**Kick-off: oil-free scroll pump for laboratories**

Customers with vacuum ovens, load locks and turbo pumps want a roughing pump that cannot put oil into their chambers. We will build an air-cooled dry scroll vacuum pump, 3,000 a year.

**Pumping**
- Displacement at least 14 m³/h on 60 Hz mains and 12 m³/h on 50 Hz.
- Ultimate pressure 0.013 mbar or lower.
- No oil or grease anywhere that the gas goes.
- It starts with the inlet at atmosphere and may exhaust into a duct at up to 0.45 bar gauge.
- Ovens give off water vapour, which must not collect inside.
- If power fails, exhaust air must not run back into the chamber.

**Installation**
- Single-phase 115 or 230 V, chosen by the customer, through a standard 10 A appliance lead (IEC C13).
- Ambient 5 to 45 °C, continuous duty.
- Inlet: KF25, facing up. Exhaust: KF16, at the side.
- Existing frames have M10 bolts on 357 mm lengthwise by 180 mm across.
- The bay is 550 long, 360 wide and 420 mm high. Mass at most 40 kg, lifted by one hook.
- Turbo pumps share the frame, so the pump must shake little and pass little of it on.

**Shipping and service**
- It travels upright, bolted to a pallet by its floor holes, through jolts of 3 g. The customer makes it ready without removing covers.
- Wearing parts in the gas path are changed on site within 30 minutes, with hand tools and without disturbing the drive.

**Making it**
We are a medium-sized pump builder with machining, sheet-metal, welding and assembly shops. Our usual suppliers cover plastics and rubber, castings of all kinds, extrusions, forgings, sintered and cold-formed parts, springs, coatings, motors, bearings and electrics.

## Design

**What the gas and the air ask for**

I start with volume. At 1,725 rpm, 14 m³/h is 135 cm³ a turn. At 1,450 rpm, 12 m³/h is 138 cm³, so 50 Hz decides. I aim near 158 cm³, because leakage will take some.

The second load is the atmosphere. Whatever separates the drive from the gas has air on one side and vacuum on the other, and it must let a scroll orbit without turning.

**Keeping grease out of the gas**

One option is a shaft seal, with the crank bearing and three small anti-rotation cranks behind the orbiting plate. All those greased bearings would then sit in the gas, which the brief forbids.

A second is a double-sided orbiting scroll. At 138 cm³ it needs only about 15 mm of wrap on each side, and its thrusts cancel. But the drive must then reach the plate through its centre or round its rim, and again the bearings are in the gas.

I choose a single-sided scroll and a stainless bellows between its back and the frame. The bellows seals the drive, and since it bends but does not twist, it also stops the scroll from turning. The price is thrust: on the mean diameter of 146 mm, air pushes the scroll forward with 16,700 mm² × 0.101 MPa = 1.7 kN. Angular contact bearings carry that into the frame.

The bellows is 164 mm outside and 128 inside, with 14 folds of five 0.18 mm plies. A single 0.9 mm wall would see about five times the bending stress for the same 4 mm of sideways movement. I estimate 128 MPa each way for the plies.

**The spiral**

The wraps are half circles at 16 mm pitch, 35 mm high, five and a half turns long, with a 4 mm orbit. Two outer crescents of about 22.6 cm² give 158 cm³ a turn. A 3 mm orbit at the same pitch would sweep about 118 cm³, or 12.3 m³/h at 60 Hz, which is too little. A 5 mm orbit leaves wraps 2.85 mm thick, and a 2 mm seal groove would then have walls of only 0.4 mm. At 4 mm the wrap is 3.85 mm thick and the groove walls are 0.9.

Flanks must never touch; their mean gap is 0.15 mm as cut. The orbiting wrap is cut to 0.9996 of its size, because it runs warmer. Tips stand 0.3 mm off the floors, and PTFE seals on silicone sponge close that gap.

Both scrolls are forged 6061-T6, milled and hard anodised. Forged metal has no casting pores to leak through, and the volume pays for dies.

**Drive inside the bellows**

The frame's bearing hub reaches forward into the bellows. The front main bearing then sits about 57 mm behind the middle of the crank bearings. Main bearings behind the bellows would make that well over 120 mm and lengthen the pump.

The frame is gravity die cast A356, since a billet of 252 × 180 mm would weigh 24 kg. It holds vacuum too, so each pump is helium tested for casting pores. The crankshaft is 42CrMo4, turned and ground, on two 7206 bearings, with two 7304s on its pin. The aluminium seats are bored 0.07 and 0.055 mm small, and warmed to 110 °C for assembly. At 90 °C the orbiting scroll's seat outgrows its bearing by 52 × 11e-6 × 70 = 0.04 mm. Tolerances of seat and ring may take 0.023 of the 0.03 left, so it still grips.

The orbiting mass, with its share of the bellows, is about 4.2 kg: 4.2 × 0.004 × 181² = 550 N. One counterweight near the crank could cancel the force, but its offset of some 40 mm would leave a couple of more than 20 N·m. I use two laser-cut steel weights: 24 kg·mm in front and 7 opposite it at the motor, a net 17 against 4.2 × 4.

The rear weight carries three pins that run in rubber bushes in the crankshaft's hub, so it is also half of the coupling. The pins are unevenly spaced, which fixes its phase.

Gas power peaks at an estimated 400 W with the inlet open. A bought 560 W motor gives 3.1 N·m, and its two main windings are switched in parallel or series for the two voltages.

**Exhaust, vapour and stopping**

A PTFE poppet with a fluoroelastomer pad covers the 8 mm centre port. Its spring presses with about 0.7 N, so it opens near 0.14 bar and shuts when the pump stops. Two bought ballast valves admit air to a late pocket, so that vapour leaves before it condenses. Both are opened through the front cover with a 4 mm key.

**Cooling and covers**

About 800 W ends up as heat. A fan on the motor shaft would lose 16% of its speed at 50 Hz. I fit a 24 V, 140 mm fan in front of the fixed scroll instead, with its own supply. At its free 270 m³/h the air warms by 800 / 90 = 9 K; the real flow will be lower. The air passes the scroll's fins, the frame and the motor, and leaves through a grille.

The cowlings are moulded in PC-ABS with 3.5 mm walls, drafted along the shaft. The seam crosses the shaft, so the front one comes away alone with the fan. Its exhaust slot is open to the seam, so the adapter stays in place.

**Floating, but not on the lorry**

Head and motor stand on four rubber isolators in a 3 mm steel tray, with feet directly below. Isolators 25 mm across in 40 Shore rubber would sit at an estimated 17 Hz and pass nearly all of the force at 24 Hz, the pump's speed on 50 Hz mains. I use 20 mm and 35 Shore: 0.64 for the area, 0.92 for freer bulging and 0.82 for softer rubber make 0.48 of the stiffness, and 17 × √0.48 = 12 Hz. They settle 2 mm under the weight, and the lock holes are in line at that height. For shipping, four M8 screws are backed out 7 mm, until their heads enter holes in the tray's walls. They work like door bolts and push on nothing. A 3 g jolt on the whole pump is 980 N. If one of the rear pair took it all, 13.75 mm from its weld nut, its root would see 13.5 N·m / 26.6 mm³ = 510 MPa, so the screws must be hardened to class 8.8, which yields at 640 MPa; the model names only their steel.

Two bent brackets, clamped between tray and cowlings, reach the floor bolts. Tray, brackets and panel are laser cut and bent. Fittings are turned, the gas-side ones from stainless 304. Bearings, electrics, isolators, seal rings and standard screws are bought.

**Putting it together**

1. Weld the bellows to its flanges, clocked by their pin holes, and leak test it.
2. Build crankshaft, bearings, orbiting scroll, front weight, shim and bellows into a rotor.
3. Slide the rotor into the frame and its front main bearing, bolt the bellows down, then add spacer, rear bearing and coupling hub. The shim sets the tip gap.
4. Lay in sponge, seals and O-ring; pin and screw on the fixed scroll.
5. Add motor, cradle, lock screws, isolators, inlet and eye post.
6. Set the pump on the tray with its panel and fan supply, add the feet and wire it; fit brackets, cowlings, eye and console.

**Check against the brief**

- Displacement: met as swept volume, 16.3 m³/h at 60 Hz and 13.7 at 50 Hz, against 14 and 12.
- Ultimate pressure of 0.013 mbar: to be tested.
- No oil or grease in the gas: met; every greased bearing is on the air side of the bellows.
- Starting at atmosphere and exhausting at 0.45 bar gauge: to be tested, cold as well, since the motor has only 60% starting torque: 1.9 N·m, where full gas load asks 400 / 181 = 2.2. The run-up has to be worked out first; if it stalls, the motor needs a start capacitor.
- Vapour and run-back: provided for by ballast and poppet; to be tested.
- Mains: met by estimate, the motor takes 7.6 A at 115 V and 3.8 A at 230 V, and the lead carries 10; starting current to be tested.
- Ambient 5 to 45 °C: to be tested hot. Continuous duty isn't shown: the bellows' stress range is an estimated 304 MPa, and it lasts below 372, so it needs an endurance run; the bearings' life is still to be calculated.
- KF25, KF16 and floor pattern: met, with 11 mm holes at 357 × 180 mm.
- Size and mass: met, 485 × 318 × 369 mm in a bay of 550 × 360 × 420, and 33.4 kg of 40.
- One hook: to be tested. The M8 eye is rated for 140 kg and stands over the estimated centre of mass, 135 mm behind the scroll joint. With the eye 35 mm further forward, the pump would hang some 10° tail down and bend the eye's post.
- Shaking: to be tested. At an estimated 12 Hz, the isolators pass 1 / (2² − 1), a third, of what the balance weights leave at 24 Hz, and about a fifth at 29 Hz.
- Jolts of 3 g: the lock screws hold on paper once hardened; the whole path is to be tested. Unlocking through the covers: met, a 4 mm key reaches all four.
- Seal change in 30 minutes: to be timed. Console, front cowling and fixed scroll come off with 4 and 5 mm keys, and the drive stays shut. The exhaust valve's pad counts too, and its plug takes a 30 mm spanner. Both lines must be unclamped: the console lifts over the inlet, and the exhaust adapter comes off with the fixed scroll. The front cowling must slide more than 73 mm to clear the scroll's back, and the bay leaves 65, so the bay must be open in front or the pump unbolted. A question for the buyer: is it open there? If not, the 30 minutes must also cover unbolting the pump and lifting it out.

Three margins are thin. The bellows should stay straight up to an estimated 1.2 bar and sees 1.0, which a pressure test must confirm. The outer flanks keep about 0.06 mm, but at worst the wraps' tolerances take 2 × (0.01 + 0.015) = 0.05, and the frame's dowels and the throw 0.02 more. They could touch, so closer positions or a wider gap must be settled before release, and every pump is turned by hand before it runs. The long tip seals have 3.2 mm end gaps, but each half in plain PTFE would outgrow the scroll by 600 × 60 × 1e-4 = 3.6 mm at 80 °C. I order a filled grade that outgrows the aluminium by at most 0.7e-4 a degree, or 2.5 mm, to be checked on a hot pump.

design.py (build123d, millimetres) builds the pieces and their assembly, and ends with product, the parts list, where each made piece names the folder of its shop programs. Its other words: bodies: what moves as one, the first standing still; joins: how the copies of a body hold; joints: a tree, each at 0 in the pose drawn; after: joints that move first; holds_by: the pair that keeps a setting, or hand, or load; stops: copies that meet at the end of a range; couples: gears, screws, belts and cables; springs: their two ends; order: each copy with the way it comes from, and how far; show: about six seconds of the product at work; yearly: how many are made in a year; spec: the ratings, loads, sizes and flows of such a product; harnesses: wires and cables with their ends, holds and runs, cut to length; tolerances: datums, sizes and fits that matter, by piece. Part 1 of 3:

FILE: design.py
"""Dry scroll vacuum pump, 15 m3/h: one scroll pair, sealed from its drive by a bellows, floating in a moulded cowling."""
import math
from functools import cache

from build123d import *


# Layout. A station (_S) is a distance along the shaft, from the scroll joint toward the motor.
AXIS_Z, JOINT_Y = 170, 300
INLET_S, INLET_TOP, EYE_S, EYE_SEAT, EYE_TURN = 50, 190, 135, 163, -35  # the eye stands over the centre of mass
EXHAUST_S, EXHAUST_UP, EXHAUST_OUT = -49, 10, 166

# Scrolls: spirals of half circles about two centres. They sweep 158 cm3 a turn and squeeze it 3.4 : 1,
# so that the gas takes 400 W at most, with the inlet open to the air
PITCH, THROW, FIRST_R, WRAP_START, HALF_TURNS, WRAP_H, TIP_GAP = 16, 4, 11, 1, 12, 35, 0.3
FLANK_GAP = 0.15  # as cut: room for the anodising, the tolerances, and the drive, which springs outward at speed
ORBIT_SCALE = 0.9996  # the orbiting wrap is cut small, as it runs warmer than the fixed one; the seal grooves are alike in both
WRAP_T = PITCH / 2 - THROW - FLANK_GAP
GROOVE_W, GROOVE_H, KEYHOLE_D, GROOVES = 2, 3.6, 2.3, ((1.03, 5.2, 7.485), (7.5, 9.95, 11.99))  # start, keyhole and end, in half turns
SEAL_W, SEAL_H, SEAL_LUG, SEAL_END_GAP = 1.85, 2.5, KEYHOLE_D + 0.08, 3.2
BACKING_W, BACKING_H = 1.8, 2  # sponge under each tip seal: squeezed by 0.6, it presses the seal on the other scroll with 26 kPa
PLATE_R, PLATE_T, PAD_R, PAD_H, BOSS_R, POCKET_Z = 109, 10, 93, 14.9, 37, 13.9
ROOM_R, CUP_R, RIM_R, RIM_T, BACK_H = 116, 123, 126, 14, 43
FIN_H, FIN_T, FINS, LONG_FINS, RIB_FINS = 68, 6, 18, (3, 5, 11, 13, 15), (0, 1, 8, 9, 17)
EAR_R, EAR_D, SCREW_ANGLES, DOWEL_ANGLES, DOWEL_TIGHT, DOWEL_FREE = 129, 16, range(15, 360, 60), (45, 165), 5.97, 6.02
FORGE_DRAFT, CAST_DRAFT, STOCK = 3, 2, 2

# Ports and exhaust valve
NPT_D, NPT_PITCH, NPT_L = 13.7, 1.411, 10  # 1/4 NPT
PORT_UP, PORT_D, SEAT_H, VALVE_LIFT, PLUG_M, PLUG_L = 6, 8, 42, 4, 20, 9
PAD_D, PAD_BORE, PAD_T = 12, 3, 1.5  # the poppet's rubber face
POPPET_T, STEM_D, SPRING_D, SPRING_WIRE, SPRING_FREE = PAD_T + 2, 4, 9, 0.6, 15.7
SPRING_L = FIN_H - PLUG_L - SEAT_H - POPPET_T
EXHAUST_FACE, PASSAGE_D = 122, 11.35
BALLAST_X, BALLAST_UP, BALLAST_S, BALLAST_FACE, BALLAST_D, BALLAST_DEEP, BALLAST_L = 49.5, (-9, 17), -56, 80, 1.8, 33, 36
INLET_PAD, INLET_M, INLET_L, INLET_BORE, EYE_PAD, POST_AF, ADAPTER_AF = 128, 27, 12, 22, 126, 13, 14
FINE, RELIEF_W, NECK_L = 1.5, 2, 1.5  # pitch of the fine threads, their relief, the land under their O-ring
GLAND_W, GLAND_H, NECK_W, NECK_H = 4, 2.3, 2.7, 1.55  # rooms for O-rings of 3 and 2 mm cord
M4_HOLE, M8_HOLE, M10_HOLE = (4, 9.5, 3.3, 11.5), (8, 17, 6.8, 21), (10, 18, 8.5, 23)  # thread, its depth, core, drilled depth
MAIN_RING_R, FRONT_RING_R, REAR_RING_R = 120, 76.5, 61.5

# Frame and drive
HUB_S, FLOOR_S, END_S, MOTOR_S = 79, 150, 158, 180
CRANK_BEARING, MAIN_BEARING = (20, 52, 15, 10, 9), (30, 62, 16, 9.9, 12)  # 7304, 7206, both sealed: bore, outside, width, ball, balls
PIN_S, SHOULDER_S = TIP_GAP + POCKET_Z, TIP_GAP + POCKET_Z + 2 * CRANK_BEARING[2]
COLLAR_S, COLLAR_D, JOURNAL_S, LAND_S, TAIL_D, TAIL_L = 52, 36, 77, (94, 102), 22, 10
TAIL_S, SPACER_L = LAND_S[1] + MAIN_BEARING[2], LAND_S[1] - LAND_S[0]
CRANK_END, KEY_S = TAIL_S + TAIL_L, TAIL_S + 0.9
SPIGOT_D, MOTOR_BOLTS, SHAFT_D, SHAFT_L, KEY_W, KEY_L, MOTOR_FOOT, MOTOR_FINS = 130, 82.5, 19, 40, 6, 32, 80, 79  # IEC 80 B5
KEY_SUNK, KEYWAY_H = 3.5, 2.8  # DIN 6885, in shaft and hub
FRONT_WEIGHT, REAR_WEIGHT, REAR_WEIGHT_S, FLAT = (COLLAR_D, 25, 58.5, 25), (SHAFT_D + 0.02, 30, 52, 12), 163, 1  # bore, hub radius, radius, thickness
CRANK_SEAT, MAIN_SEAT = (CRANK_BEARING[1] - 0.07) / 2, (MAIN_BEARING[1] - 0.055) / 2  # T6 and S6, fitted at 110 C: the warm aluminium still grips, and preloads the flush-ground pairs
RETAINER_T, RETAINER_BOLTS, CLAMP_GAP, SLIP = 4, 31, 0.6, 0.04
BUSH_D, BUSH_L, DRIVE_PIN_D, DRIVE_PIN_L, DRIVE_R, DRIVE_ANGLES = 12, 12, 6, 26, 23, (90, 215, 325)  # pin-and-bush coupling; spaced unevenly, it keeps the rear weight in phase
COUPLING_L = REAR_WEIGHT_S - 2 - TAIL_S

# Bellows: the orbit bends its end folds by 128 MPa, the EJMA range is 304 MPa (it lasts below 372), and it may bear 1.2 bar against squirm
BELLOWS_OD, BELLOWS_ID, FOLDS, FOLD_PITCH, PLIES, PLY, CUFF_L = 164, 128, 14, 9, 5, 0.18, 5
CUFF_T = PLIES * PLY
FLANGE_T, FRONT_BOLTS, REAR_BOLTS, TIMING_ANGLES, TIMING_TIGHT, TIMING_FREE = 5.8, 88, 52, (30, 150), 3.97, 4.06
FRONT_CUFF_SEAT, REAR_CUFF_SEAT = BELLOWS_ID / 2 + CUFF_T + SLIP, BELLOWS_OD / 2 - SLIP
TREPAN_W, TREPAN_H = 4, 2.5  # leaves a weld lip as thick as the cuff
BELLOWS_S = TIP_GAP + PAD_H + FLANGE_T
BELLOWS_L = FLOOR_S - FLANGE_T - BELLOWS_S

# Cowlings. BARREL and DOME are three points of an arc: radius, and distance from the seam.
WALL, BARREL, DOME = 3.5, ((148.5, 0), (138.3, 180), (120.5, 312)), ((148.5, 0), (130, 62), (100, 127))
SKIRT_X, SKIRT_LOW, SKIRT_DRAFT, SKIRT_R, REAR_SKIRT, FRONT_SKIRT = 119, 161, 0.55, 8, 310, 26
BADGE_H, BADGE_LOW, BADGE_W, BADGE_L = 3, 12, 39, 150
LUG_R, LUG_ANGLES, LUG_D, CHANNEL_D = 146.5, (27.5, 152.5, 212.5, 327.5), 13, 9
LUG_SEAT, LUG_WEB = 9.5, 2.5  # a waisted screw is run through the tapped web of each front lug, and stays in it
MOUTH_R, WINDOW_Y, WINDOW_TOP, LABEL = 113.5, (60, 261), 52, (4, 146, 56, 88)  # LABEL: a shallow recess, y and z from and to
TUNNEL_R, TUNNEL_S, SPOKE_W, SPOKE_ANGLES = MOTOR_FINS + 5, 222, 16, (45, 135)  # leads the air through the motor's fins
COWL_SCREW_X, COWL_SCREW_Z, DUCT_L = 39, 23, 15
VENT_UP, VENT_PITCH, VENT_SLOTS, SPARE_HOLE, KNOCKOUT = -133, (34, 5.5), (2, 4), (96.5, -92), (-86, -106.5)
SLEEVE_R, GRILLE_R, SLEEVE_L, GRILLE_H, VANES, VANE_BASE, VANE_T, VANE_PHASE, BLIND = 108.5, 105, 33, 46, 38, 58, 2.5, 129.5, range(13, 22)
DISC_ARMS, DISC_HOLES = 8, ((26.5, 40), (37.5, 33), (48.5, 26))  # radius and angle
CONSOLE_T, WELL_Z, SLOT_X, HOOK_X, HOOK_W, HOOK_S, BARB = 2.5, 151.5, 19, 23.5, 8, (33, 86), 0.6
FAN_S, FAN_R, FAN_T, FAN_HOLES, INTAKE_RINGS = -77, 70, 38, 124.5, range(19, 70, 9)

# Base
TRAY_Z, TRAY_T, TRAY_X, TRAY_H, BRACKET_T, CRADLE_T, PANEL_T = 10, 3, 110.5, 42, 3, 4, 1.5
TRAY_Y = (JOINT_Y - REAR_SKIRT + WALL + BRACKET_T, JOINT_Y + FRONT_SKIRT - WALL - BRACKET_T)
BRACKET_W, BRACKET_L, FLOOR_HOLE_X, FLOOR_HOLE_Y = 214, 37.5, 90, 17
MOUNT_X, MOUNT_Y, MOUNT_H = 60, (30, 285), 18  # isolators, 2 lower under the weight
MOUNT_TOP = TRAY_Z + TRAY_T + MOUNT_H
LOCK_X, LOCK_Y, LOCK_Z, LOCK_HEAD, LOCK_L, LOCK_GAP, LOCK_SEAT, LOCK_TRAVEL = 87, 289, 40, 6.5, 24, 2, 12, 7
LOCK_NUT, LOCK_PIN_D, LOCK_SLOT = CRADLE_T + 6.8, 3, 16  # what a lock screw runs in, its stop pin, and the pin's room in a leg of the frame
LOCK_PIN_Z = LOCK_HEAD + LOCK_NUT + LOCK_TRAVEL + LOCK_PIN_D / 2
LEG_X, CRADLE_Y = TRAY_X - TRAY_T - LOCK_GAP - LOCK_HEAD, TRAY_Y[0] + TRAY_T + LOCK_GAP + LOCK_HEAD
PANEL_Y, PANEL_Z, PANEL_FLANGE, PANEL_SCREWS = (62, 274), (8, 55.5), 12, [(y, z) for y in (69, 264) for z in (19, 27.5)]
MAINS_AT, METER_AT, SELECTOR_AT, EARTH_AT, SELECTOR_EARS = (161, 29.5), (109, 30), (236.5, 27), (205, 18), 16.5
MAINS_CUT, METER_CUT, SELECTOR_CUT = (45, 27), (36.8, 24.1), (18, 9)
SUPPLY_AT, SUPPLY_EARS, FOOT_SCREW_X, TIES = (65, 170), 44, 30, ((-30, 140), (-30, 185), (-8, 298))
MOTOR_SOCKET, FAN_SOCKET, TAB_X, CAPACITOR_L, TRAY_EARTH = (-30, -85, 33), (36, -FAN_R, 8), -81, 94, (25, 215)

CUT, LOW = Mode.SUBTRACT, (Align.CENTER, Align.CENTER, Align.MIN)


def polar(r, angle):
    return r * math.cos(math.radians(angle)), r * math.sin(math.radians(angle))


def circle_of(r, count, start=0):
    return [polar(r, start + 360 * k / count) for k in range(count)]


def spiral(t, aside=0):
    """The point t half turns along the fixed wrap, aside outward of its middle."""
    x, y = polar(FIRST_R + int(t) * PITCH / 2 + aside, 180 * t - 90)
    return x, y + (-1) ** int(t) * PITCH / 4


SCROLL_SCREWS, DOWELS, LUGS = ([polar(r, a) for a in angles] for r, angles in ((EAR_R, SCREW_ANGLES), (EAR_R, DOWEL_ANGLES), (LUG_R, LUG_ANGLES)))
FRONT_SCREWS, REAR_SCREWS = circle_of(FRONT_BOLTS, 6), circle_of(REAR_BOLTS, 6)
RETAINER_SCREWS, MOTOR_SCREWS, FAN_SCREWS = circle_of(RETAINER_BOLTS, 4, 45), circle_of(MOTOR_BOLTS, 4, 45), circle_of(FAN_HOLES / math.sqrt(2), 4, 45)
FRONT_PINS, REAR_PINS, DRIVE_PINS = ([polar(r, a) for a in angles] for r, angles in ((FRONT_BOLTS, TIMING_ANGLES), (REAR_BOLTS, TIMING_ANGLES), (DRIVE_R, DRIVE_ANGLES)))
WEIGHT_PINS, BALLASTS = [(-x, -y) for x, y in DRIVE_PINS], [(BALLAST_X, y) for y in BALLAST_UP]
MOUNTS = [(x, y) for y in MOUNT_Y for x in (-MOUNT_X, MOUNT_X)]
SUPPLY_SCREWS = [(SUPPLY_AT[0], SUPPLY_AT[1] + side * SUPPLY_EARS) for side in (-1, 1)]
SELECTOR_SCREWS = [(SELECTOR_AT[0] + side * SELECTOR_EARS, SELECTOR_AT[1]) for side in (-1, 1)]


def outline(*points, mirrored=False):
    """A face through points; a pair of points is an arc through the first to the second. mirrored adds the half beyond x = 0."""
    with BuildSketch() as sketch:
        with BuildLine():
            here = points[0]
            for step in points[1:] if mirrored or points[-1][-1] == here else (*points[1:], here):
                here = (ThreePointArc(here, *step) if isinstance(step[0], tuple) else Line(here, step)) @ 1
            if mirrored:
                mirror(about=Plane.YZ)
        make_face()
    return sketch.face()


def turned(*points):
    """An outline of (radius, z), revolved."""
    with BuildPart() as body:
        with BuildSketch(Plane.XZ):
            add(outline(*points))
        revolve(axis=Axis.Z)
    return body.part


def raised(face, z0, z1, draft=0):
    """A face extruded from z0 to z1, narrowing by draft on the way."""
    with BuildPart() as body:
        extrude(face, abs(z1 - z0), taper=draft)
    return (body.part if body.part.center().Z * (z1 - z0) > 0 else body.part.mirror(Plane.XY)).translate((0, 0, z0))


def pegs(d, z0, z1, places=((0, 0),), draft=0):
    """Round bosses or holes, d across at z0, narrowing by draft toward z1."""
    peg = turned((0, z0), (d / 2, z0), (d / 2 - abs(z1 - z0) * math.tan(math.radians(draft)), z1), (0, z1))
    return [Pos(*place) * peg for place in places]


def ring(r0, r1, z0, z1):
    return turned((r0, z0), (r1, z0), (r1, z1), (r0, z1))


def oblong(x0, x1, y0, y1, r=0):
    with BuildSketch() as sketch:
        with Locations(((x0 + x1) / 2, (y0 + y1) / 2)):
            RectangleRounded(abs(x1 - x0), abs(y1 - y0), r) if r else Rectangle(abs(x1 - x0), abs(y1 - y0))
    return sketch.face()


def tapped(d, deep, core, drilled):
    """A blind tapped hole, down from z = 0."""
    return turned((0, 0), (d / 2, 0), (d / 2, -deep), (core / 2, -deep), (core / 2, -drilled), (0, -drilled - 0.3 * core))


def gland(r, z0, way):
    return ring(r - GLAND_W / 2, r + GLAND_W / 2, z0, z0 + way * GLAND_H)


def facing(point, way):
    return Plane(point, z_dir=way).location


def band(start, end, width):
    """A strip with round ends along the spiral."""
    knots = [start, *range(int(start) + 1, math.ceil(end)), end]
    with BuildSketch() as strip:
        with BuildLine():
            for side, run in ((width / 2, knots), (-width / 2, knots[::-1])):
                for a, b in zip(run, run[1:]):
                    flank = ThreePointArc(spiral(a, side), spiral((a + b) / 2, side), spiral(b, side))
                TangentArc(flank @ 1, spiral(b, -side), tangent=flank % 1)
        make_face()
    return strip.face()


def keyed_band(start, key, end, width, head):
    """A band with a round lug at key."""
    with BuildSketch() as strip:
        add(band(start, end, width))
        with Locations(spiral(key)):
            Circle(head / 2)
    return strip.face()


# ---- Pump head

def ears(z0, z1, draft):
    x, y = polar(EAR_D / 2, 70)
    ear = raised(outline((EAR_R + x, -y), ((EAR_R + EAR_D / 2, 0), (EAR_R + x, y)), (ROOM_R, 13), (ROOM_R, -13)), z0, z1, draft)
    return [Rot(0, 0, angle) * ear for angle in (*SCREW_ANGLES, *DOWEL_ANGLES)]


def fixed_forging():
    with BuildPart() as blank:
        add(pegs(2 * RIM_R, STOCK, -RIM_T, draft=FORGE_DRAFT) + ears(STOCK, -RIM_T, FORGE_DRAFT))
        add(pegs(2 * CUP_R, -RIM_T, -BACK_H, draft=FORGE_DRAFT))
        short, long = (raised(oblong(root, 114, -FIN_T / 2, FIN_T / 2, 2.5), -BACK_H, -FIN_H - STOCK, FORGE_DRAFT) for root in (72, 4))
        add([Rot(0, 0, 360 * k / FINS) * (long if k in LONG_FINS else short) for k in range(FINS) if k not in RIB_FINS])
        add(pegs(46, -BACK_H, -FIN_H - STOCK, [(0, PORT_UP)], FORGE_DRAFT))
        add(raised(oblong(39, BALLAST_FACE, BALLAST_UP[0] - 12, BALLAST_UP[1] + 12, 4), -BACK_H, -FIN_H - STOCK, FORGE_DRAFT))  # ballast boss
        add(raised(oblong(-EXHAUST_FACE - 2, 0, EXHAUST_UP - 13, EXHAUST_UP + 13), -11, EXHAUST_S - 12, FORGE_DRAFT))  # exhaust rib
        roots = blank.edges().filter_by_position(Axis.Z, -BACK_H - 0.001, -BACK_H + 0.001)
        fillet([edge for edge in roots if not (edge.geom_type == GeomType.CIRCLE and edge.radius > ROOM_R)], 2)
    return blank.part


def make_fixed_scroll():
    with BuildPart() as scroll:
        add(fixed_forging())
        add(pegs(400, 0, -FIN_H), mode=Mode.INTERSECT)
        add(pegs(2 * ROOM_R, 0, -WRAP_H), mode=CUT)
        add(raised(band(WRAP_START, HALF_TURNS, WRAP_T), -WRAP_H, 0))
        add([raised(keyed_band(*run, GROOVE_W, KEYHOLE_D), -GROOVE_H, 0) for run in GROOVES], mode=CUT)
        add(pegs(6.6, 0, -RIM_T, SCROLL_SCREWS) + pegs(11, 1 - RIM_T, -RIM_T, SCROLL_SCREWS) + pegs(DOWEL_FREE, 0, -RIM_T, DOWELS), mode=CUT)
        with Locations((0, PORT_UP)):  # discharge port, valve chamber, plug thread, O-ring room
            for d, z in ((PORT_D, WRAP_H), (PLUG_M - FINE, SEAT_H), (PLUG_M, FIN_H - PLUG_L - 2), (PLUG_M + 2 * NECK_W, FIN_H - NECK_H)):
                add(pegs(d, -z, -FIN_H), mode=CUT)
        with Locations([facing((BALLAST_FACE, y, BALLAST_S), (1, 0, 0)) for y in BALLAST_UP]):
            add(tapped(NPT_D, NPT_L + 3, PASSAGE_D, BALLAST_DEEP), mode=CUT)
        add(pegs(BALLAST_D, -WRAP_H, BALLAST_S, BALLASTS), mode=CUT)
        with Locations(facing((-EXHAUST_FACE - 1, EXHAUST_UP, EXHAUST_S), (-1, 0, 0))):
            add(tapped(NPT_D, NPT_L + 4, PASSAGE_D, EXHAUST_FACE), mode=CUT)
    return scroll.part


ORBIT_BACK = [(PLATE_R, PLATE_T), (PAD_R, PLATE_T), (PAD_R, PAD_H), (BOSS_R + 2, PAD_H), (BOSS_R, PAD_H + 2), (BOSS_R, SHOULDER_S - TIP_GAP - CLAMP_GAP)]
ORBIT_BORE = [(CRANK_SEAT + 0.5, ORBIT_BACK[-1][1]), (CRANK_SEAT, ORBIT_BACK[-1][1] - 1), (CRANK_SEAT, POCKET_Z), (22.5, POCKET_Z), (22.5, 3.5)]


def make_orbiting_scroll():
    with BuildPart() as scroll:
        add(turned((0, 0), (PLATE_R, 0), *ORBIT_BACK, *ORBIT_BORE, (0, ORBIT_BORE[-1][1])))
        with Locations(Rot(0, 0, 180)):
            add(raised(band(WRAP_START, HALF_TURNS, WRAP_T).scale(ORBIT_SCALE), -WRAP_H, 0))
            add([raised(keyed_band(*run, GROOVE_W, KEYHOLE_D), -WRAP_H, GROOVE_H - WRAP_H) for run in GROOVES], mode=CUT)
        add([gland(FRONT_RING_R, PAD_H, -1), *pegs(TIMING_FREE, PAD_H, PAD_H - 8, FRONT_PINS)], mode=CUT)
        with Locations([(*p, PAD_H) for p in FRONT_SCREWS]):
            add(tapped(*M4_HOLE), mode=CUT)
        with Locations([(*p, ORBIT_BACK[-1][1]) for p in RETAINER_SCREWS]):
            add(tapped(*M4_HOLE), mode=CUT)
    return scroll.part


def seal_run(start, key, end):
    gaps = [SEAL_END_GAP / (math.pi * (FIRST_R + int(t) * PITCH / 2)) for t in (start, end)]
    return start + gaps[0], key, end - gaps[1]


def tip_seal(*groove):
    """Its lug locks in the keyhole at mid-length; each half floats, and grows 2.5 into its own end gap at 80 degrees."""
    return raised(keyed_band(*seal_run(*groove), SEAL_W, SEAL_LUG), 0, SEAL_H)


def seal_backing(*groove):
    return raised(band(*seal_run(*groove)[::2], BACKING_W), 0, BACKING_H)


def make_short_tip_seal():
    return tip_seal(*GROOVES[0])


def make_long_tip_seal():
    return tip_seal(*GROOVES[1])


def frame_casting():
    foot = MOUNT_TOP - AXIS_Z
    with BuildPart() as casting:
        add(turned((0, -STOCK), (RIM_R, -STOCK), (RIM_R - 0.5, RIM_T), (91, END_S), (74, END_S), (73, MOTOR_S + STOCK), (0, MOTOR_S + STOCK)))
        add(ears(-STOCK, 22, CAST_DRAFT))
        with PolarLocations(0, 4, 45):
            add(raised(oblong(50, MOTOR_BOLTS + 11, -11, 11, 10), END_S - 14, MOTOR_S + STOCK, CAST_DRAFT))
        add(raised(oblong(-23, 23, 90, INLET_PAD + 4), -STOCK, INLET_S + 22, CAST_DRAFT))
        add(raised(oblong(-11, 11, 80, EYE_PAD + 5), INLET_S + 22, EYE_S + 12, CAST_DRAFT))
        leg = raised(outline((48, foot - STOCK), (LEG_X + STOCK, foot - STOCK), (LEG_X + STOCK, foot + 25), (73, foot + 28), (68, -92), (48, -104)), -STOCK, 29, CAST_DRAFT)
        add([leg, leg.mirror(Plane.YZ)])
        add(turned((0, -STOCK), (ROOM_R, -STOCK), (ROOM_R - 0.5, RIM_T + 2), (86, FLOOR_S - 4), (84, FLOOR_S - STOCK), (42.5, FLOOR_S - STOCK), (40.5, FLOOR_S - 4), (38.5, HUB_S - STOCK), (0, HUB_S - STOCK)), mode=CUT)
    return casting.part


FRAME_FLOOR = [(40.5, FLOOR_S - 4), (86, FLOOR_S - 4), (84, FLOOR_S), (42, FLOOR_S)]
FRAME_BORE = [(31.5, HUB_S), (MAIN_SEAT, HUB_S + 1), (MAIN_SEAT, LAND_S[0]), (28, LAND_S[0]), (28, LAND_S[1]), (MAIN_SEAT, LAND_S[1]), (MAIN_SEAT, TAIL_S),
              (32.5, TAIL_S + 2), (32.5, END_S), (SPIGOT_D / 2, END_S), (SPIGOT_D / 2, MOTOR_S)]
FRAME_TAPS = [  # places, the way out of the metal, thread, its depth, core, drilled depth
    ([(*p, 0) for p in SCROLL_SCREWS], (0, 0, -1), 6, 14, 5, 18),
    ([(*p, MOTOR_S) for p in MOTOR_SCREWS], (0, 0, 1), *M10_HOLE),
    ([(0, EYE_PAD, EYE_S)], (0, 1, 0), *M8_HOLE),
    ([(x, MOUNT_TOP - AXIS_Z, JOINT_Y - y) for x, y in MOUNTS[2:]], (0, -1, 0), 6, 12, 5, 16),
    *[([(side * LEG_X, LOCK_Z - AXIS_Z, JOINT_Y - LOCK_Y)], (side, 0, 0), 8, LOCK_NUT + 3, 6.8, LOCK_NUT + 6) for side in (-1, 1)]]


def make_frame():
    with BuildPart() as frame:
        add(frame_casting())
        add(pegs(400, 0, MOTOR_S), mode=Mode.INTERSECT)
        add([turned(*FRAME_FLOOR), *pegs(90, 0, HUB_S), turned((0, HUB_S), *FRAME_BORE, (0, MOTOR_S)), gland(MAIN_RING_R, 0, 1), gland(REAR_RING_R, FLOOR_S, 1)], mode=CUT)
        for pad, s0, s1 in ((INLET_PAD, 0, INLET_S + 22), (EYE_PAD, INLET_S + 22, END_S)):
            add(raised(oblong(-24, 24, pad, 150), s0, s1), mode=CUT)
        add(raised(oblong(-110, 110, -150, MOUNT_TOP - AXIS_Z), 0, 30), mode=CUT)
        for side in (-1, 1):
            add(raised(oblong(side * LEG_X, side * 110, -150, -108), 0, 30), mode=CUT)
            add(raised(oblong(side * (LEG_X - LOCK_NUT), side * (LEG_X - LOCK_NUT - LOCK_SLOT), -150, LOCK_Z + LOCK_SLOT / 2 - AXIS_Z), 0, 30), mode=CUT)
        for places, way, *sizes in FRAME_TAPS:
            with Locations([facing(p, way) for p in places]):
                add(tapped(*sizes), mode=CUT)
        add(pegs(DOWEL_TIGHT, 0, 10, DOWELS) + pegs(4.5, FLOOR_S, END_S, REAR_SCREWS) + pegs(TIMING_FREE, FLOOR_S, END_S, REAR_PINS), mode=CUT)
        with Locations(facing((0, INLET_PAD, INLET_S), (0, -1, 0))):
            for d, deep in ((INLET_BORE, 35), (INLET_M - FINE, INLET_L + 5), (INLET_M, INLET_L + 2), (INLET_M + 2 * NECK_W, NECK_H)):
                add(pegs(d, 0, deep), mode=CUT)
    return frame.part


# The load turns with the crank, so the inner rings are a push fit (g5), clamped by a screw at each end.
PIN_R, JOURNAL_R = (CRANK_BEARING[0] - 0.01) / 2, (MAIN_BEARING[0] - 0.01) / 2
COLLAR_R, TAIL_R = (COLLAR_D - SLIP) / 2, (TAIL_D - SLIP) / 2
CRANK_PIN = [(9.5, PIN_S + 1), (PIN_R, PIN_S + 2), (PIN_R, SHOULDER_S), (13, SHOULDER_S), (13, COLLAR_S)]
CRANK_BODY = [(COLLAR_R, COLLAR_S), (COLLAR_R, JOURNAL_S - 0.5), (COLLAR_R - 0.5, JOURNAL_S), (JOURNAL_R, JOURNAL_S), (JOURNAL_R, TAIL_S - 2), (14.5, TAIL_S - 1),
              (TAIL_R, TAIL_S - 1), (TAIL_R, CRANK_END - 0.5), (TAIL_R - 0.5, CRANK_END)]
SPACER = (MAIN_BEARING[0] / 2 + 0.1, 19.5)
COUPLING = [(SPACER[1], 0), (SPACER[1], 4), (31, 4), (31, COUPLING_L)]
COUPLING_BORE = [(14.5, COUPLING_L), (14.5, TAIL_L + 1), (TAIL_D / 2, TAIL_L + 1), (TAIL_D / 2, 0)]


def tail_keyway():
    """Along x, open at the crankshaft's end, where the washer shuts the key in."""
    with BuildSketch() as sketch:
        with Locations((KEY_S + TAIL_L, 0)):
            SlotOverall(2 * TAIL_L, KEY_W)
    return sketch.face()


def make_crankshaft():
    with BuildPart() as crank:
        add(turned((0, COLLAR_S), *CRANK_BODY, (0, CRANK_END)))
        add(Pos(0, 0, CRANK_END) * tapped(*M10_HOLE), mode=CUT)
        with Locations((0, THROW)):
            add(turned((0, CRANK_PIN[0][1]), *CRANK_PIN, (0, COLLAR_S)))
            add(facing((0, 0, CRANK_PIN[0][1]), (0, 0, -1)) * tapped(*M10_HOLE), mode=CUT)
        add(Plane.ZX * raised(tail_keyway(), TAIL_D / 2 - KEY_SUNK, TAIL_D), mode=CUT)
        middle = (COLLAR_S + JOURNAL_S) / 2
        add(raised(oblong(-10, 10, COLLAR_D / 2 - FLAT, COLLAR_D), middle - 4, middle + 4), mode=CUT)  # flat for the set screw
    return crank.part


def make_bearing_spacer():
    return ring(*SPACER, 0, SPACER_L)  # ground to the length of its frame's land, so that the screw clamps a solid stack


def hub_keyway(bore, length):
    return raised(oblong(-(KEY_W + SLIP) / 2, (KEY_W + SLIP) / 2, 0, bore / 2 + KEYWAY_H), 0, length)


def make_coupling_hub():
    with BuildPart() as hub:
        add(turned(*COUPLING, *COUPLING_BORE))
        add([hub_keyway(TAIL_D, COUPLING_L), *pegs(BUSH_D, COUPLING_L, COUPLING_L - BUSH_L, DRIVE_PINS)], mode=CUT)
        add(pegs(DRIVE_PIN_D + 2, COUPLING_L, COUPLING_L - BUSH_L - 3, DRIVE_PINS), mode=CUT)  # room for the pins' tips
    return hub.part


def make_coupling_bush():
    return ring(DRIVE_PIN_D / 2, BUSH_D / 2 + 0.1, 0, BUSH_L)


def weight_face(hub, radius):
    with BuildSketch() as sketch:
        add(outline((radius, 0), ((0, -radius), (-radius, 0))))
        Circle(hub)
        fillet([v for v in sketch.vertices() if abs(v.Y) < 0.1], 3)
    return sketch.face()


def weight(bore, hub, radius, thick):
    with BuildPart() as body:
        extrude(weight_face(hub, radius), thick)
        Hole(bore / 2)
        with Locations(facing((0, 0, thick / 2), (0, 1, 0))):
            add(pegs(5, 0, radius), mode=CUT)
    return body.part


def make_front_weight():
    return weight(*FRONT_WEIGHT)


def make_rear_weight():
    with BuildPart() as body:  # keyed to the motor, it is the driving half of the coupling
        add(weight(*REAR_WEIGHT))
        add([hub_keyway(SHAFT_D, REAR_WEIGHT[3]), *pegs(DOWEL_TIGHT, 0, REAR_WEIGHT[3], WEIGHT_PINS)], mode=CUT)
    return body.part


def make_bearing_retainer():
    with BuildPart() as body:
        add(ring(23, BOSS_R, 0, RETAINER_T))
        with Locations(RETAINER_SCREWS):
            Hole(4.5 / 2)
    return body.part


def flange(seat, edge, screws, d, pins):
    """Seals on z = 0. The bellows' cuff lies on the radius seat, and is welded at its far edge to a sunken lip, clear of the folds."""
    way, sunk = math.copysign(1, edge - seat), FLANGE_T - CUFF_L
    lip, land = seat + way * CUFF_T, seat + way * (CUFF_T + TREPAN_W)
    with BuildPart() as body:
        add(turned((seat, sunk), (lip, sunk), (lip, TREPAN_H), (land, TREPAN_H), (land, 0), (edge, 0), (edge, FLANGE_T), (seat, FLANGE_T)))
        add(pegs(d, 0, FLANGE_T, screws) + pegs(TIMING_TIGHT, 0, FLANGE_T, pins), mode=CUT)
    return body.part


FRONT_FLANGE, REAR_FLANGE = (FRONT_CUFF_SEAT, PAD_R, FRONT_SCREWS, 4.5, FRONT_PINS), (REAR_CUFF_SEAT, 44, REAR_SCREWS, 4, REAR_PINS)


def make_front_flange():
    return flange(*FRONT_FLANGE)


def make_rear_flange():
    return flange(*REAR_FLANGE)


def make_bellows():
    """The envelope of its folds, midway in their S-bend; the two cuffs, which lie on the flanges' seats, are not drawn"""
    return ring(BELLOWS_ID / 2, BELLOWS_OD / 2, 0, BELLOWS_L)


NECK_R, BUTTON_R, BUTTON_H = PAD_BORE / 2 + 0.1, 2.3, 1.5
POPPET = [(7, PAD_T), (7, POPPET_T), (STEM_D / 2 - 0.1, POPPET_T), (STEM_D / 2 - 0.1, 13.5), (STEM_D / 2 - 0.6, 14)]
PLUG_HEAD, PLUG_AF, PLUG_NOSE, GUIDE_L = 5, 30, PLUG_L + SPRING_L - VALVE_LIFT, 14
PLUG = [(PLUG_M / 2, 0), (PLUG_M / 2, PLUG_L - 1), (PLUG_M / 2 - 1, PLUG_L), (3.7, PLUG_L), (3.7, PLUG_NOSE)]


def make_poppet():
    return turned((0, -BUTTON_H), (BUTTON_R, -BUTTON_H), (BUTTON_R, 0), (NECK_R, 0), (NECK_R, PAD_T), *POPPET, (0, POPPET[-1][1]))


def make_valve_pad():
    return ring(PAD_BORE / 2, PAD_D / 2, 0, PAD_T)  # stretched over the poppet's button


def relief(d, pitch, z):
    """The groove in which a male thread runs out."""
    return ring(d / 2 - 0.7 * pitch, d / 2 + 1, z, z + RELIEF_W)


def hexagon(flats):
    with BuildSketch() as sketch:
        RegularPolygon(flats / 2, 6, major_radius=False)
    return sketch.face()


def make_valve_plug():
    with BuildPart() as plug:
        extrude(hexagon(PLUG_AF), -PLUG_HEAD)
        add(turned((0, 0), *PLUG, (0, PLUG_NOSE)))
        add([relief(PLUG_M, FINE, NECK_L), *pegs(STEM_D, PLUG_NOSE - GUIDE_L, PLUG_NOSE)], mode=CUT)
    return plug.part


def make_valve_spring():
    return ring(SPRING_D / 2 - SPRING_WIRE, SPRING_D / 2, 0, SPRING_L)


# ---- Fittings

def kf_back(rim, tube):
    """ISO-KF flange: 3 thick at the rim, the back rising at 15 degrees."""
    return [(rim / 2, 0), (rim / 2, 3), (tube / 2, 3 + (rim - tube) / 2 * math.tan(math.radians(15)))]


KF25_RECESS, KF16_RECESS, KF_DEEP, STUB_AF, ADAPTER_BORE = 26.2, 17.2, 2.5, 36, 9
SCREEN_D, SCREEN_DEEP = 24, 7  # the screen lies on a ledge just inside the inlet, and is picked out from above
STUB_H, ADAPTER_L, POST_H, POST_L = INLET_TOP - INLET_PAD, EXHAUST_OUT - EXHAUST_FACE + NPT_L, EYE_SEAT - EYE_PAD, 15
STUB = [*kf_back(40, 28), (14, STUB_H - 8), (20, STUB_H - 8), (20, STUB_H), (INLET_M / 2, STUB_H), (INLET_M / 2, STUB_H + INLET_L - 1), (12.5, STUB_H + INLET_L)]
POST = [(4, POST_H), (4, POST_H + POST_L - 1), (3, POST_H + POST_L)]
ADAPTER = [*kf_back(30, 16.4), (8.2, ADAPTER_L - 15), (NPT_D / 2, ADAPTER_L - 14), (NPT_D / 2, ADAPTER_L - 1), (NPT_D / 2 - 1, ADAPTER_L)]


def make_inlet_stub():
    with BuildPart() as stub:  # KF25
        add(turned((0, 0), *STUB, (0, STUB[-1][1])))
        Hole(INLET_BORE / 2)
        add([*pegs(KF25_RECESS, 0, KF_DEEP), *pegs(SCREEN_D, KF_DEEP, SCREEN_DEEP), relief(INLET_M, FINE, STUB_H + NECK_L)], mode=CUT)
        add([raised(oblong(side * STUB_AF / 2, side * 25, -15, 15), STUB_H - 8, STUB_H) for side in (-1, 1)], mode=CUT)  # spanner flats
    return stub.part


def make_exhaust_adapter():
    with BuildPart() as adapter:  # KF16 to 1/4 NPT
        add(turned((0, 0), *ADAPTER, (0, ADAPTER_L)))
        with BuildSketch(Plane.XY.offset(6)):
            Circle(10)
            add(hexagon(ADAPTER_AF), mode=CUT)
        extrude(amount=ADAPTER_L, mode=CUT)
        Hole(ADAPTER_BORE / 2)
        add(pegs(KF16_RECESS, 0, KF_DEEP), mode=CUT)
    return adapter.part


def make_eye_post():
    with BuildPart() as post:
        extrude(hexagon(POST_AF), POST_H)
        add(turned((0, POST_H), *POST, (0, POST_H + POST_L)))
        add([Rot(180, 0, 0) * tapped(*M8_HOLE), relief(8, 1.25, POST_H)], mode=CUT)
    return post.part


LOCK_CONE = [(4.3, 0), (LOCK_SEAT / 2 - 0.25, 2.5), (LOCK_SEAT / 2 - 0.25, LOCK_HEAD)]
LOCK_PIN = Location((0, 0, LOCK_PIN_Z), (0, 90, 0))


def make_lock_screw():
    """Backed out, its head enters the tray's wall as a bolt does. Its cross pin stops on the pump, so the key's torque loads neither tray nor isolators"""
    with BuildPart() as screw:
        add(turned((0, 0), *LOCK_CONE, (4, LOCK_HEAD), (4, LOCK_HEAD + LOCK_L), (0, LOCK_HEAD + LOCK_L)))
        extrude(hexagon(4), 3, mode=CUT)
        add(LOCK_PIN * pegs(LOCK_PIN_D, -5, 5)[0], mode=CUT)
    return screw.part


# ---- Mouldings: each is an outer body less the room inside it

def barrel(arc, inset=0):
    """The round body of a cowling, inset from its outer face."""
    (r0, _), (r1, z1), (r2, z2) = arc
    off = inset * math.hypot(1, (r0 - r2) / z2)
    return turned((0, 0), (r0 - off, 0), ((r1 - off, z1), (r2 - off + inset * (r1 - r2) / (z2 - z1), z2 - inset)), (0, z2 - inset))


def cowl_body(arc, skirt_l, badge, edge_r, inset):
    """Barrel, skirt and a badge pad on each side; the room (inset > 0) is open below."""
    with BuildPart() as body:
        add(raised(oblong(inset - SKIRT_X, SKIRT_X - inset, -SKIRT_LOW - 3 * inset, 0), 0, skirt_l - inset, SKIRT_DRAFT))
        fillet(body.edges().group_by(Axis.Z)[-1].filter_by(Axis.Y), SKIRT_R - inset)
        drum = barrel(arc, inset)
        add(drum.fillet(edge_r - inset, drum.edges().sort_by(Axis.Z)[-1:]) if edge_r > inset else drum)
        pad = Face(badge.outer_wire().offset_2d(-inset)) if inset else badge
        add(barrel(arc, inset - BADGE_H) & Plane((0, -BADGE_LOW, 0), (0, 1, 0), (1, 0, 0)) * raised(pad, -160, 160))
    return body.part


def side_core(face, plane, surface, deep):
    """What a slide cuts, coming in against the plane's normal: it has the size of face at surface, and goes deep beyond."""
    return plane * raised(Face(face.outer_wire().offset_2d((215 - surface) * math.tan(math.radians(1)))), 215, surface - deep, 1)


def sector_below(half, z0, z1, draft, apex=0):
    x, y = polar(200, half - 90)
    return raised(outline((0, apex), (-x, y + apex), (x, y + apex)), z0, z1, draft)


def spokes(width, z0, z1, draft):
    return [Rot(0, 0, angle) * raised(oblong(95, 120, -width / 2, width / 2), z0, z1, draft) for angle in SPOKE_ANGLES]


def skirt_skin(deep):
    """The rear skirt's outer skin."""
    return Part() + raised(oblong(-220, 220, -200, 0), 0, REAR_SKIRT) - raised(oblong(deep - SKIRT_X, SKIRT_X - deep, -210, 10), 0, REAR_SKIRT, SKIRT_DRAFT)


@cache
def rear_cowling_forms():
    badge = outline((0, -10), (BADGE_W + 0.2, -10), (BADGE_W, 0), ((35.5, 75), (27, 128)), ((17.5, 143.8), (0, BADGE_L)), mirrored=True)
    end, low = BARREL[2][1], LOCK_Z - AXIS_Z
    with BuildPart() as outer:
        add(cowl_body(BARREL, REAR_SKIRT, badge, 1, 0))
        add(pegs(LUG_D, 0, 32, LUGS, 0.6))
        add(pegs(CHANNEL_D - 1, 12, 170, LUGS, -0.55), mode=CUT)
        add(turned((0, end), (MOUTH_R, end), (MOUTH_R - 0.3, end - 9), (TUNNEL_R + 0.8, end - 9), (TUNNEL_R, TUNNEL_S - 1), (0, TUNNEL_S - 1)), mode=CUT)
        slits = turned((SLEEVE_R - WALL - 0.4, end - 9), (SLEEVE_R + 0.3, end - 9), (SLEEVE_R + 0.2, end - 13), (SLEEVE_R - WALL - 0.3, end - 13))  # for the shroud's tail
        add(slits - [sector_below(44, end - 13, end - 9, 1.5), *spokes(SPOKE_W, end - 13, end - 9, 1.5)], mode=CUT)
        holes = [(side * x, y) for side in (-1, 1) for x, y in ((LOCK_X, low), (COWL_SCREW_X, COWL_SCREW_Z - AXIS_Z), SPARE_HOLE)]
        add(pegs(6, REAR_SKIRT, REAR_SKIRT - 4, holes, 1) + pegs(16, REAR_SKIRT, REAR_SKIRT - 0.6, [KNOCKOUT], 10), mode=CUT)
        add([raised(oblong(x - 9, x + 9, low - 21, low - 7, 1.5), REAR_SKIRT, REAR_SKIRT - 0.4, 10) for x in (-LOCK_X, LOCK_X)], mode=CUT)  # lock plaques
        with Locations((0, VENT_UP)), GridLocations(*VENT_PITCH, *VENT_SLOTS):  # low vent
            add(raised(oblong(-15.5, 15.5, -1.6, 1.6), REAR_SKIRT, REAR_SKIRT - 4, 2), mode=CUT)
    with BuildPart() as room:
        add(cowl_body(BARREL, REAR_SKIRT, badge, 1, WALL))
        add(pegs(2 * MOUTH_R + 5, end, end - 12, draft=1.5) + pegs(LUG_D + 0.4, 0, 200, LUGS, -0.55), mode=CUT)
        add(pegs(2 * TUNNEL_R + 7, end - 12, TUNNEL_S, draft=0.6)[0] - sector_below(38, TUNNEL_S, end - 12, 3, 6), mode=CUT)
        add(pegs(6, 0, 12, LUGS))
    keyhole = facing((105, low, JOINT_Y - LOCK_Y), (1, 0, 0)) * pegs(5.5, 0, 100, draft=-1)[0]
    left, top = Plane((0, -AXIS_Z, JOINT_Y), (0, 1, 0), (-1, 0, 0)), Plane.ZX
    window = side_core(oblong(0, WINDOW_TOP, WINDOW_Y[0], JOINT_Y + 4, 2.5), left, SKIRT_X, 14)  # open to the seam, so that the cowling slides off past the mains units
    label = side_core(oblong(*LABEL[2:], *LABEL[:2], 2), left, SKIRT_X, 4) & skirt_skin(0.3)
    slot = [side_core(face, top, 143, 12) for face in (oblong(-18, EYE_S + 16, -SLOT_X, SLOT_X, 16),  # under the console, notched for its hooks
                                                       *(oblong(s - HOOK_W / 2, s + HOOK_W / 2, -HOOK_X, HOOK_X, 0.4) for s in HOOK_S))]
    return outer.part, room.part, [window, label, keyhole, slot[0] + slot[1:]]


@cache
def front_cowling_forms():
    badge = outline((0, -10), (BADGE_W + 2, -10), (BADGE_W, 0), ((25, 22), (0, 30)), mirrored=True)
    end = DOME[2][1]
    with BuildPart() as outer:
        add(cowl_body(DOME, FRONT_SKIRT, badge, 15, 0))
        add(pegs(LUG_D, 0, LUG_SEAT + 5, LUGS, 0.6))
        add(pegs(CHANNEL_D, LUG_SEAT, 60, LUGS, -0.55), mode=CUT)
        add(pegs(6, FRONT_SKIRT, FRONT_SKIRT - 4, [(side * COWL_SCREW_X, COWL_SCREW_Z - AXIS_Z) for side in (-1, 1)], 1), mode=CUT)
        for r in INTAKE_RINGS:
            half = 45 - math.degrees(5 / r)
            with BuildSketch(mode=Mode.PRIVATE) as slot:
                SlotArc(Edge.make_three_point_arc(polar(r, -half), (r, 0), polar(r, half)), 6.5)
            with PolarLocations(0, 4):
                add(raised(slot.face(), end, end - 4, 2), mode=CUT)
    with BuildPart() as room:
        add(cowl_body(DOME, FRONT_SKIRT, badge, 15, WALL))
        add(pegs(LUG_D + 0.4, 0, 60, LUGS, -0.55) + pegs(8.5, FAN_T - FAN_S, end, FAN_SCREWS, -1), mode=CUT)
        add(turned((FAN_R - 1, FAN_T - FAN_S), (FAN_R + 0.8, FAN_T - FAN_S), (FAN_R + 1, end), (FAN_R - 1.2, end)), mode=CUT)  # a collar, so that the fan draws outside air only
        add(pegs(5.8, 0, LUG_SEAT - LUG_WEB, LUGS, 1) + pegs(4.2, LUG_SEAT - LUG_WEB, LUG_SEAT, LUGS, 1) + pegs(2.8, FAN_T - FAN_S, end - 3, FAN_SCREWS))
    low, lock = LOCK_Z - AXIS_Z, LOCK_Y - JOINT_Y
    tongue = raised(oblong(SKIRT_X - WALL, SKIRT_X, -SKIRT_LOW, WINDOW_TOP - AXIS_Z - 0.3), 0, WINDOW_Y[1] - JOINT_Y, SKIRT_DRAFT)  # closes the panel's window
    exhaust = side_core(oblong(EXHAUST_UP - 11, EXHAUST_UP + 11, -12, 11 - EXHAUST_S, 10.5), Plane.YZ, 135, 15)  # open to the seam, so that the adapter stays in
    plaque = side_core(oblong(low - 8, low + 6, lock - 23, lock - 5, 1.5), Plane.YZ, SKIRT_X, 0.5)
    keyholes = [facing((side * 112, y, z), (side, 0, 0)) * pegs(d, 0, 100, draft=-1)[0] for side, y, z, d in ((1, low, lock, 5.8), *((-1, y, -BALLAST_S, 9) for y in BALLAST_UP))]
    return outer.part, room.part, tongue, [exhaust, plaque, *keyholes]


def vane_slot():
    """The gap between two vanes, which are involutes."""
    half = math.pi * VANE_BASE / VANES - VANE_T / 2

    def point(roll, aside):
        return tuple(Vector(VANE_BASE, VANE_BASE * math.radians(roll) + aside).rotate(Axis.Z, -roll))[:2]
    nose = tuple(Vector(point(22, 0)) - Vector(polar(half, -22)))[:2]
    return outline(point(22, half), (point(62, half), point(93, half)), point(96, -half), (point(67, -half), point(22, -half)), (nose, point(22, half)))


def chin(inset):
    """The tray-shaped underside of the shroud."""
    cone = turned((0, 0), (BARREL[2][0] - 0.5 - inset, 0), (112 - 0.8 * inset, SLEEVE_L - inset), (0, SLEEVE_L - inset))
    return cone & raised(outline((0, -1.5 * inset), (-140, -151 - 1.5 * inset), (140, -151 - 1.5 * inset)), 0, SLEEVE_L, 1.5)


@cache
def shroud_forms():
    top, low, back = GRILLE_H, COWL_SCREW_Z - AXIS_Z, REAR_SKIRT - BARREL[2][1]
    bosses = [(-COWL_SCREW_X, low), (COWL_SCREW_X, low)]
    with BuildPart() as slot:
        add(raised(vane_slot(), top + 0.5, 25, 0.6))
        add([turned((102.2, 24), (125, 24), (125, SLEEVE_L), (102.6, SLEEVE_L)), turned((83.6, 24), (87.3, 24), (86.8, 39.5), (84, 39.5))], mode=CUT)  # sleeve, tie ring
    blind = slot.part - pegs(176, 24, top - 4.5, draft=1.5)
    with BuildPart() as duct:
        add(pegs(12.5, back, back + DUCT_L, bosses, 1))
        add(raised(oblong(-COWL_SCREW_X, COWL_SCREW_X, low - 3.5, low - 0.5), back, back + DUCT_L - 0.5, 1))
        cheek = raised(outline((39.5, low + 2), (43.5, low + 2), (58, -96), (54, -96)), back, SLEEVE_L - 1, 0.8)
        cheek = cheek.split(Plane((0, low + 5, back + DUCT_L - 0.5), z_dir=(0, 18, -26)))
        add([cheek, cheek.mirror(Plane.YZ)])
        add(pegs(2 * BARREL[2][0] + 2, back, 0, draft=5), mode=CUT)
    with BuildPart() as outer:
        add(turned((0, 0), (SLEEVE_R, 0), (GRILLE_R, 36), ((102.8, 41), (98, 43.5)), ((84, 45.4), (68, top)), (0, top)))
        add([chin(0), duct.part])
        add([Rot(0, 0, VANE_PHASE + 360 * k / VANES) * (blind if k in BLIND else slot.part) for k in range(VANES)], mode=CUT)
        with Locations([p for r, angle in DISC_HOLES for p in circle_of(r, DISC_ARMS, angle)]):
            add(turned((0, top), (3.3, top), (2.6, top - 0.8), (2.5, top - 4), (0, top - 4)), mode=CUT)
        add([turned((r - 1.2, top), (r + 1.2, top), (r + 0.6, top - 0.6), (r - 0.6, top - 0.6)) for r in (5, 8.3)], mode=CUT)  # rings round the gate
        add(pegs(6, back + DUCT_L, back, bosses, 0.6), mode=CUT)
    with BuildPart() as room:
        add(turned((0, 0), (SLEEVE_R - WALL, 0), (103, 26), (85, 26), (84.7, top - 8), (58.3, top - 8), (58, top - WALL), (0, top - WALL)))
        add(chin(WALL) - turned((0, 26), (105.5, 26), (105.8, top), (0, top)))
    with BuildPart() as tail:  # three tabs that reach through the rear cowling's end
        add(turned((SLEEVE_R - WALL, 0), (SLEEVE_R, 0), (SLEEVE_R - 0.5, -36), (SLEEVE_R - WALL + 0.5, -36)))
        add([sector_below(44, -36, 0, 1.5, 4), *spokes(SPOKE_W + 3, -36, -8, 1.5)], mode=CUT)
    return outer.part, room.part, tail.part

@cache
def console_forms():
    plan = outline((0, -194), ((21, -187), (36, -171)), ((59, -85), (68, 10)), ((65, 17), (58, 20)), ((29, 21.5), (0, 22)), mirrored=True)
    well = oblong(-31, 31, -EYE_S - 24, -INLET_S + 29, 12)
    under = [Rot(90, 0, 0) * barrel(BARREL), Rot(-90, 0, 0) * barrel(DOME)]

    def hump(inset):
        crown = turned((0, 200), (292 - inset, 200), ((307 - inset, 145), (312 - inset, 90)), (312 - inset, 55), ((308.3 - inset, 15), (296.5 - inset, -25)), (0, -25))
        return Location((0, 0, -150), (90, 0, 0)) * crown & raised(Face(plan.outer_wire().offset_2d(-inset)) if inset else plan, 110, 170, 3)
    with BuildPart() as outer:
        add(hump(0))
        add([*under, raised(well, 170, WELL_Z, 5)], mode=CUT)
        add(pegs(43, WELL_Z, 145, [(0, -INLET_S)], 2) + pegs(38, WELL_Z, 145, [(0, -EYE_S)], 2), mode=CUT)  # it lifts off over flange and eye
    with BuildPart() as room:
        add(hump(CONSOLE_T))
        add(raised(Face(well.outer_wire().offset_2d(CONSOLE_T)), 170, WELL_Z - CONSOLE_T, 5), mode=CUT)
    hooks, windows = [], []
    for s in HOOK_S:  # hooks snap into the notches of the cowling's slot; a window above each slopes its barb, so that a hand pulls it out
        x, half = HOOK_X, HOOK_W / 2
        catch = (barrel(BARREL, WALL) & raised(oblong(x, x + 1, 0, 160), s + half - 0.2, s + half)).bounding_box().max.Y
        side = outline((x - 1.9, WELL_Z - 1), (x - 1.5, catch - 4.5), (x - 0.4, catch - 4.5), (x + BARB, catch - 1.4), (x + BARB, WELL_Z - 1))
        window = outline((x - 0.6, WELL_Z), (x - 0.3, catch + 0.4), (x + 0.9, catch - 1.2), (x + 2, catch - 1.2), (x + 2.6, WELL_Z))
        for solids, face, wide, draft in ((hooks, side, half, 1), (windows, window, half + 1, 2.5)):
            solids.append(Plane.XZ * raised(face, s - 6, s + 6) & raised(oblong(0, 40, -s - wide, -s + wide), WELL_Z, 130, draft))
    return outer.part, room.part, *([*solids, *(solid.mirror(Plane.YZ) for solid in solids)] for solids in (hooks, windows))


def moulding(outer, room, added=(), pierced=()):
    with BuildPart() as shell:
        add(outer)
        add(room, mode=CUT)
        for solid in added:
            add(solid)
        for solid in pierced:
            add(solid, mode=CUT)
    return shell.part


def make_rear_cowling():
    outer, room, openings = rear_cowling_forms()
    return moulding(outer, room, pierced=openings)


def make_front_cowling():
    outer, room, tongue, openings = front_cowling_forms()
    return moulding(outer, room, [tongue], openings + pegs(5, 0, LUG_SEAT, LUGS))


def make_shroud():
    outer, room, tail = shroud_forms()
    return moulding(outer, room, [tail])


def make_console():
    return moulding(*console_forms())


# ---- Sheet metal: a flat base, and walls that are bent up at a radius of one thickness.
# A wall is drawn from the sheet's underside up; its place lies in its outer face, with y pointing outward.

def pierced(face, *holes):
    """face less holes: faces, or (diameter, places)."""
    with BuildSketch() as sketch:
        add(face)
        for hole in holes:
            if isinstance(hole, tuple):
                with Locations(hole[1]):
                    Circle(hole[0] / 2, mode=CUT)
            else:
                add(hole, mode=CUT)
    return sketch.face()


def wall(x0, x1, high, t, r=4):
    return (oblong(x0, x1, -high, high, r) & oblong(x0, x1, 2 * t, high)).face()


def folded(t, base, walls):
    with BuildPart() as sheet:
        extrude(base, t)
        for place, face in walls:
            box = face.bounding_box()
            bend = Pos(0, -2 * t, 2 * t) * (Plane.YZ * (ring(t, 2 * t, box.min.X, box.max.X) & raised(oblong(0, 2 * t, -2 * t, 0), box.min.X, box.max.X)))
            add([place * bend, place * (Plane.XZ * raised(face, 0, t))])
    return sheet.part


def tray_sheet():
    t, (y0, y1), lock = TRAY_T, TRAY_Y, LOCK_Z - TRAY_Z
    ties = [oblong(x + side * 3, x + side * 6, y - 3, y + 3, 1) for x, y in TIES for side in (-1, 1)]
    left, right = Location((-TRAY_X, 0, 0), 90), Location((TRAY_X, 0, 0), -90)
    return t, pierced(oblong(2 * t - TRAY_X, TRAY_X - 2 * t, y0 + 2 * t, y1 - 2 * t), (7, MOUNTS), (4.3, [TRAY_EARTH]), *ties), [
        (Location((0, y0, 0), 180), pierced(wall(-101, 101, TRAY_H, t), (LOCK_SEAT, [(-LOCK_X, lock), (LOCK_X, lock)]), oblong(-29, 29, 17, 60, 4))),
        (Pos(0, y1), wall(-60, 60, 22, t)),
        (right, pierced(wall(-305, -10, TRAY_H, t), (LOCK_SEAT, [(-LOCK_Y, lock)]))),
        (left, wall(10, PANEL_Y[0] + 16, TRAY_H, t)),
        (left, pierced(wall(PANEL_Y[1] - 16, 305, TRAY_H, t), (LOCK_SEAT, [(LOCK_Y, lock)])))]


CLINCH_D, CLINCH_HOLES = 6.4, [((x, y, COWL_SCREW_Z - TRAY_Z), (0, way, 0)) for y, way in zip(TRAY_Y, (1, -1)) for x in (-COWL_SCREW_X, COWL_SCREW_X)]


def make_tray():
    with BuildPart() as tray:
        add(folded(*tray_sheet()))
        add(pegs(3, 0, TRAY_T, SUPPLY_SCREWS), mode=CUT)
        with Locations(Plane.YZ.offset(-TRAY_X)):
            add(pegs(3, 0, TRAY_T, [(y, z - TRAY_Z) for y, z in PANEL_SCREWS]), mode=CUT)
        with Locations([facing(*place) for place in CLINCH_HOLES]):
            add(pegs(CLINCH_D, 0, TRAY_T), mode=CUT)
    return tray.part


def bracket_sheet():
    t, half = BRACKET_T, BRACKET_W / 2
    slots = [oblong(x - 2.8, x + 2.8, COWL_SCREW_Z - 6, COWL_SCREW_Z + 3.5, 2.7) for x in (-COWL_SCREW_X, COWL_SCREW_X)]
    return t, pierced(wall(-half, half, BRACKET_L, t, 20), (11, [(-FLOOR_HOLE_X, FLOOR_HOLE_Y), (FLOOR_HOLE_X, FLOOR_HOLE_Y)])), [(Rot(0, 0, 180), pierced(wall(-half, half, 30, t), *slots))]


def make_floor_bracket():
    return folded(*bracket_sheet())
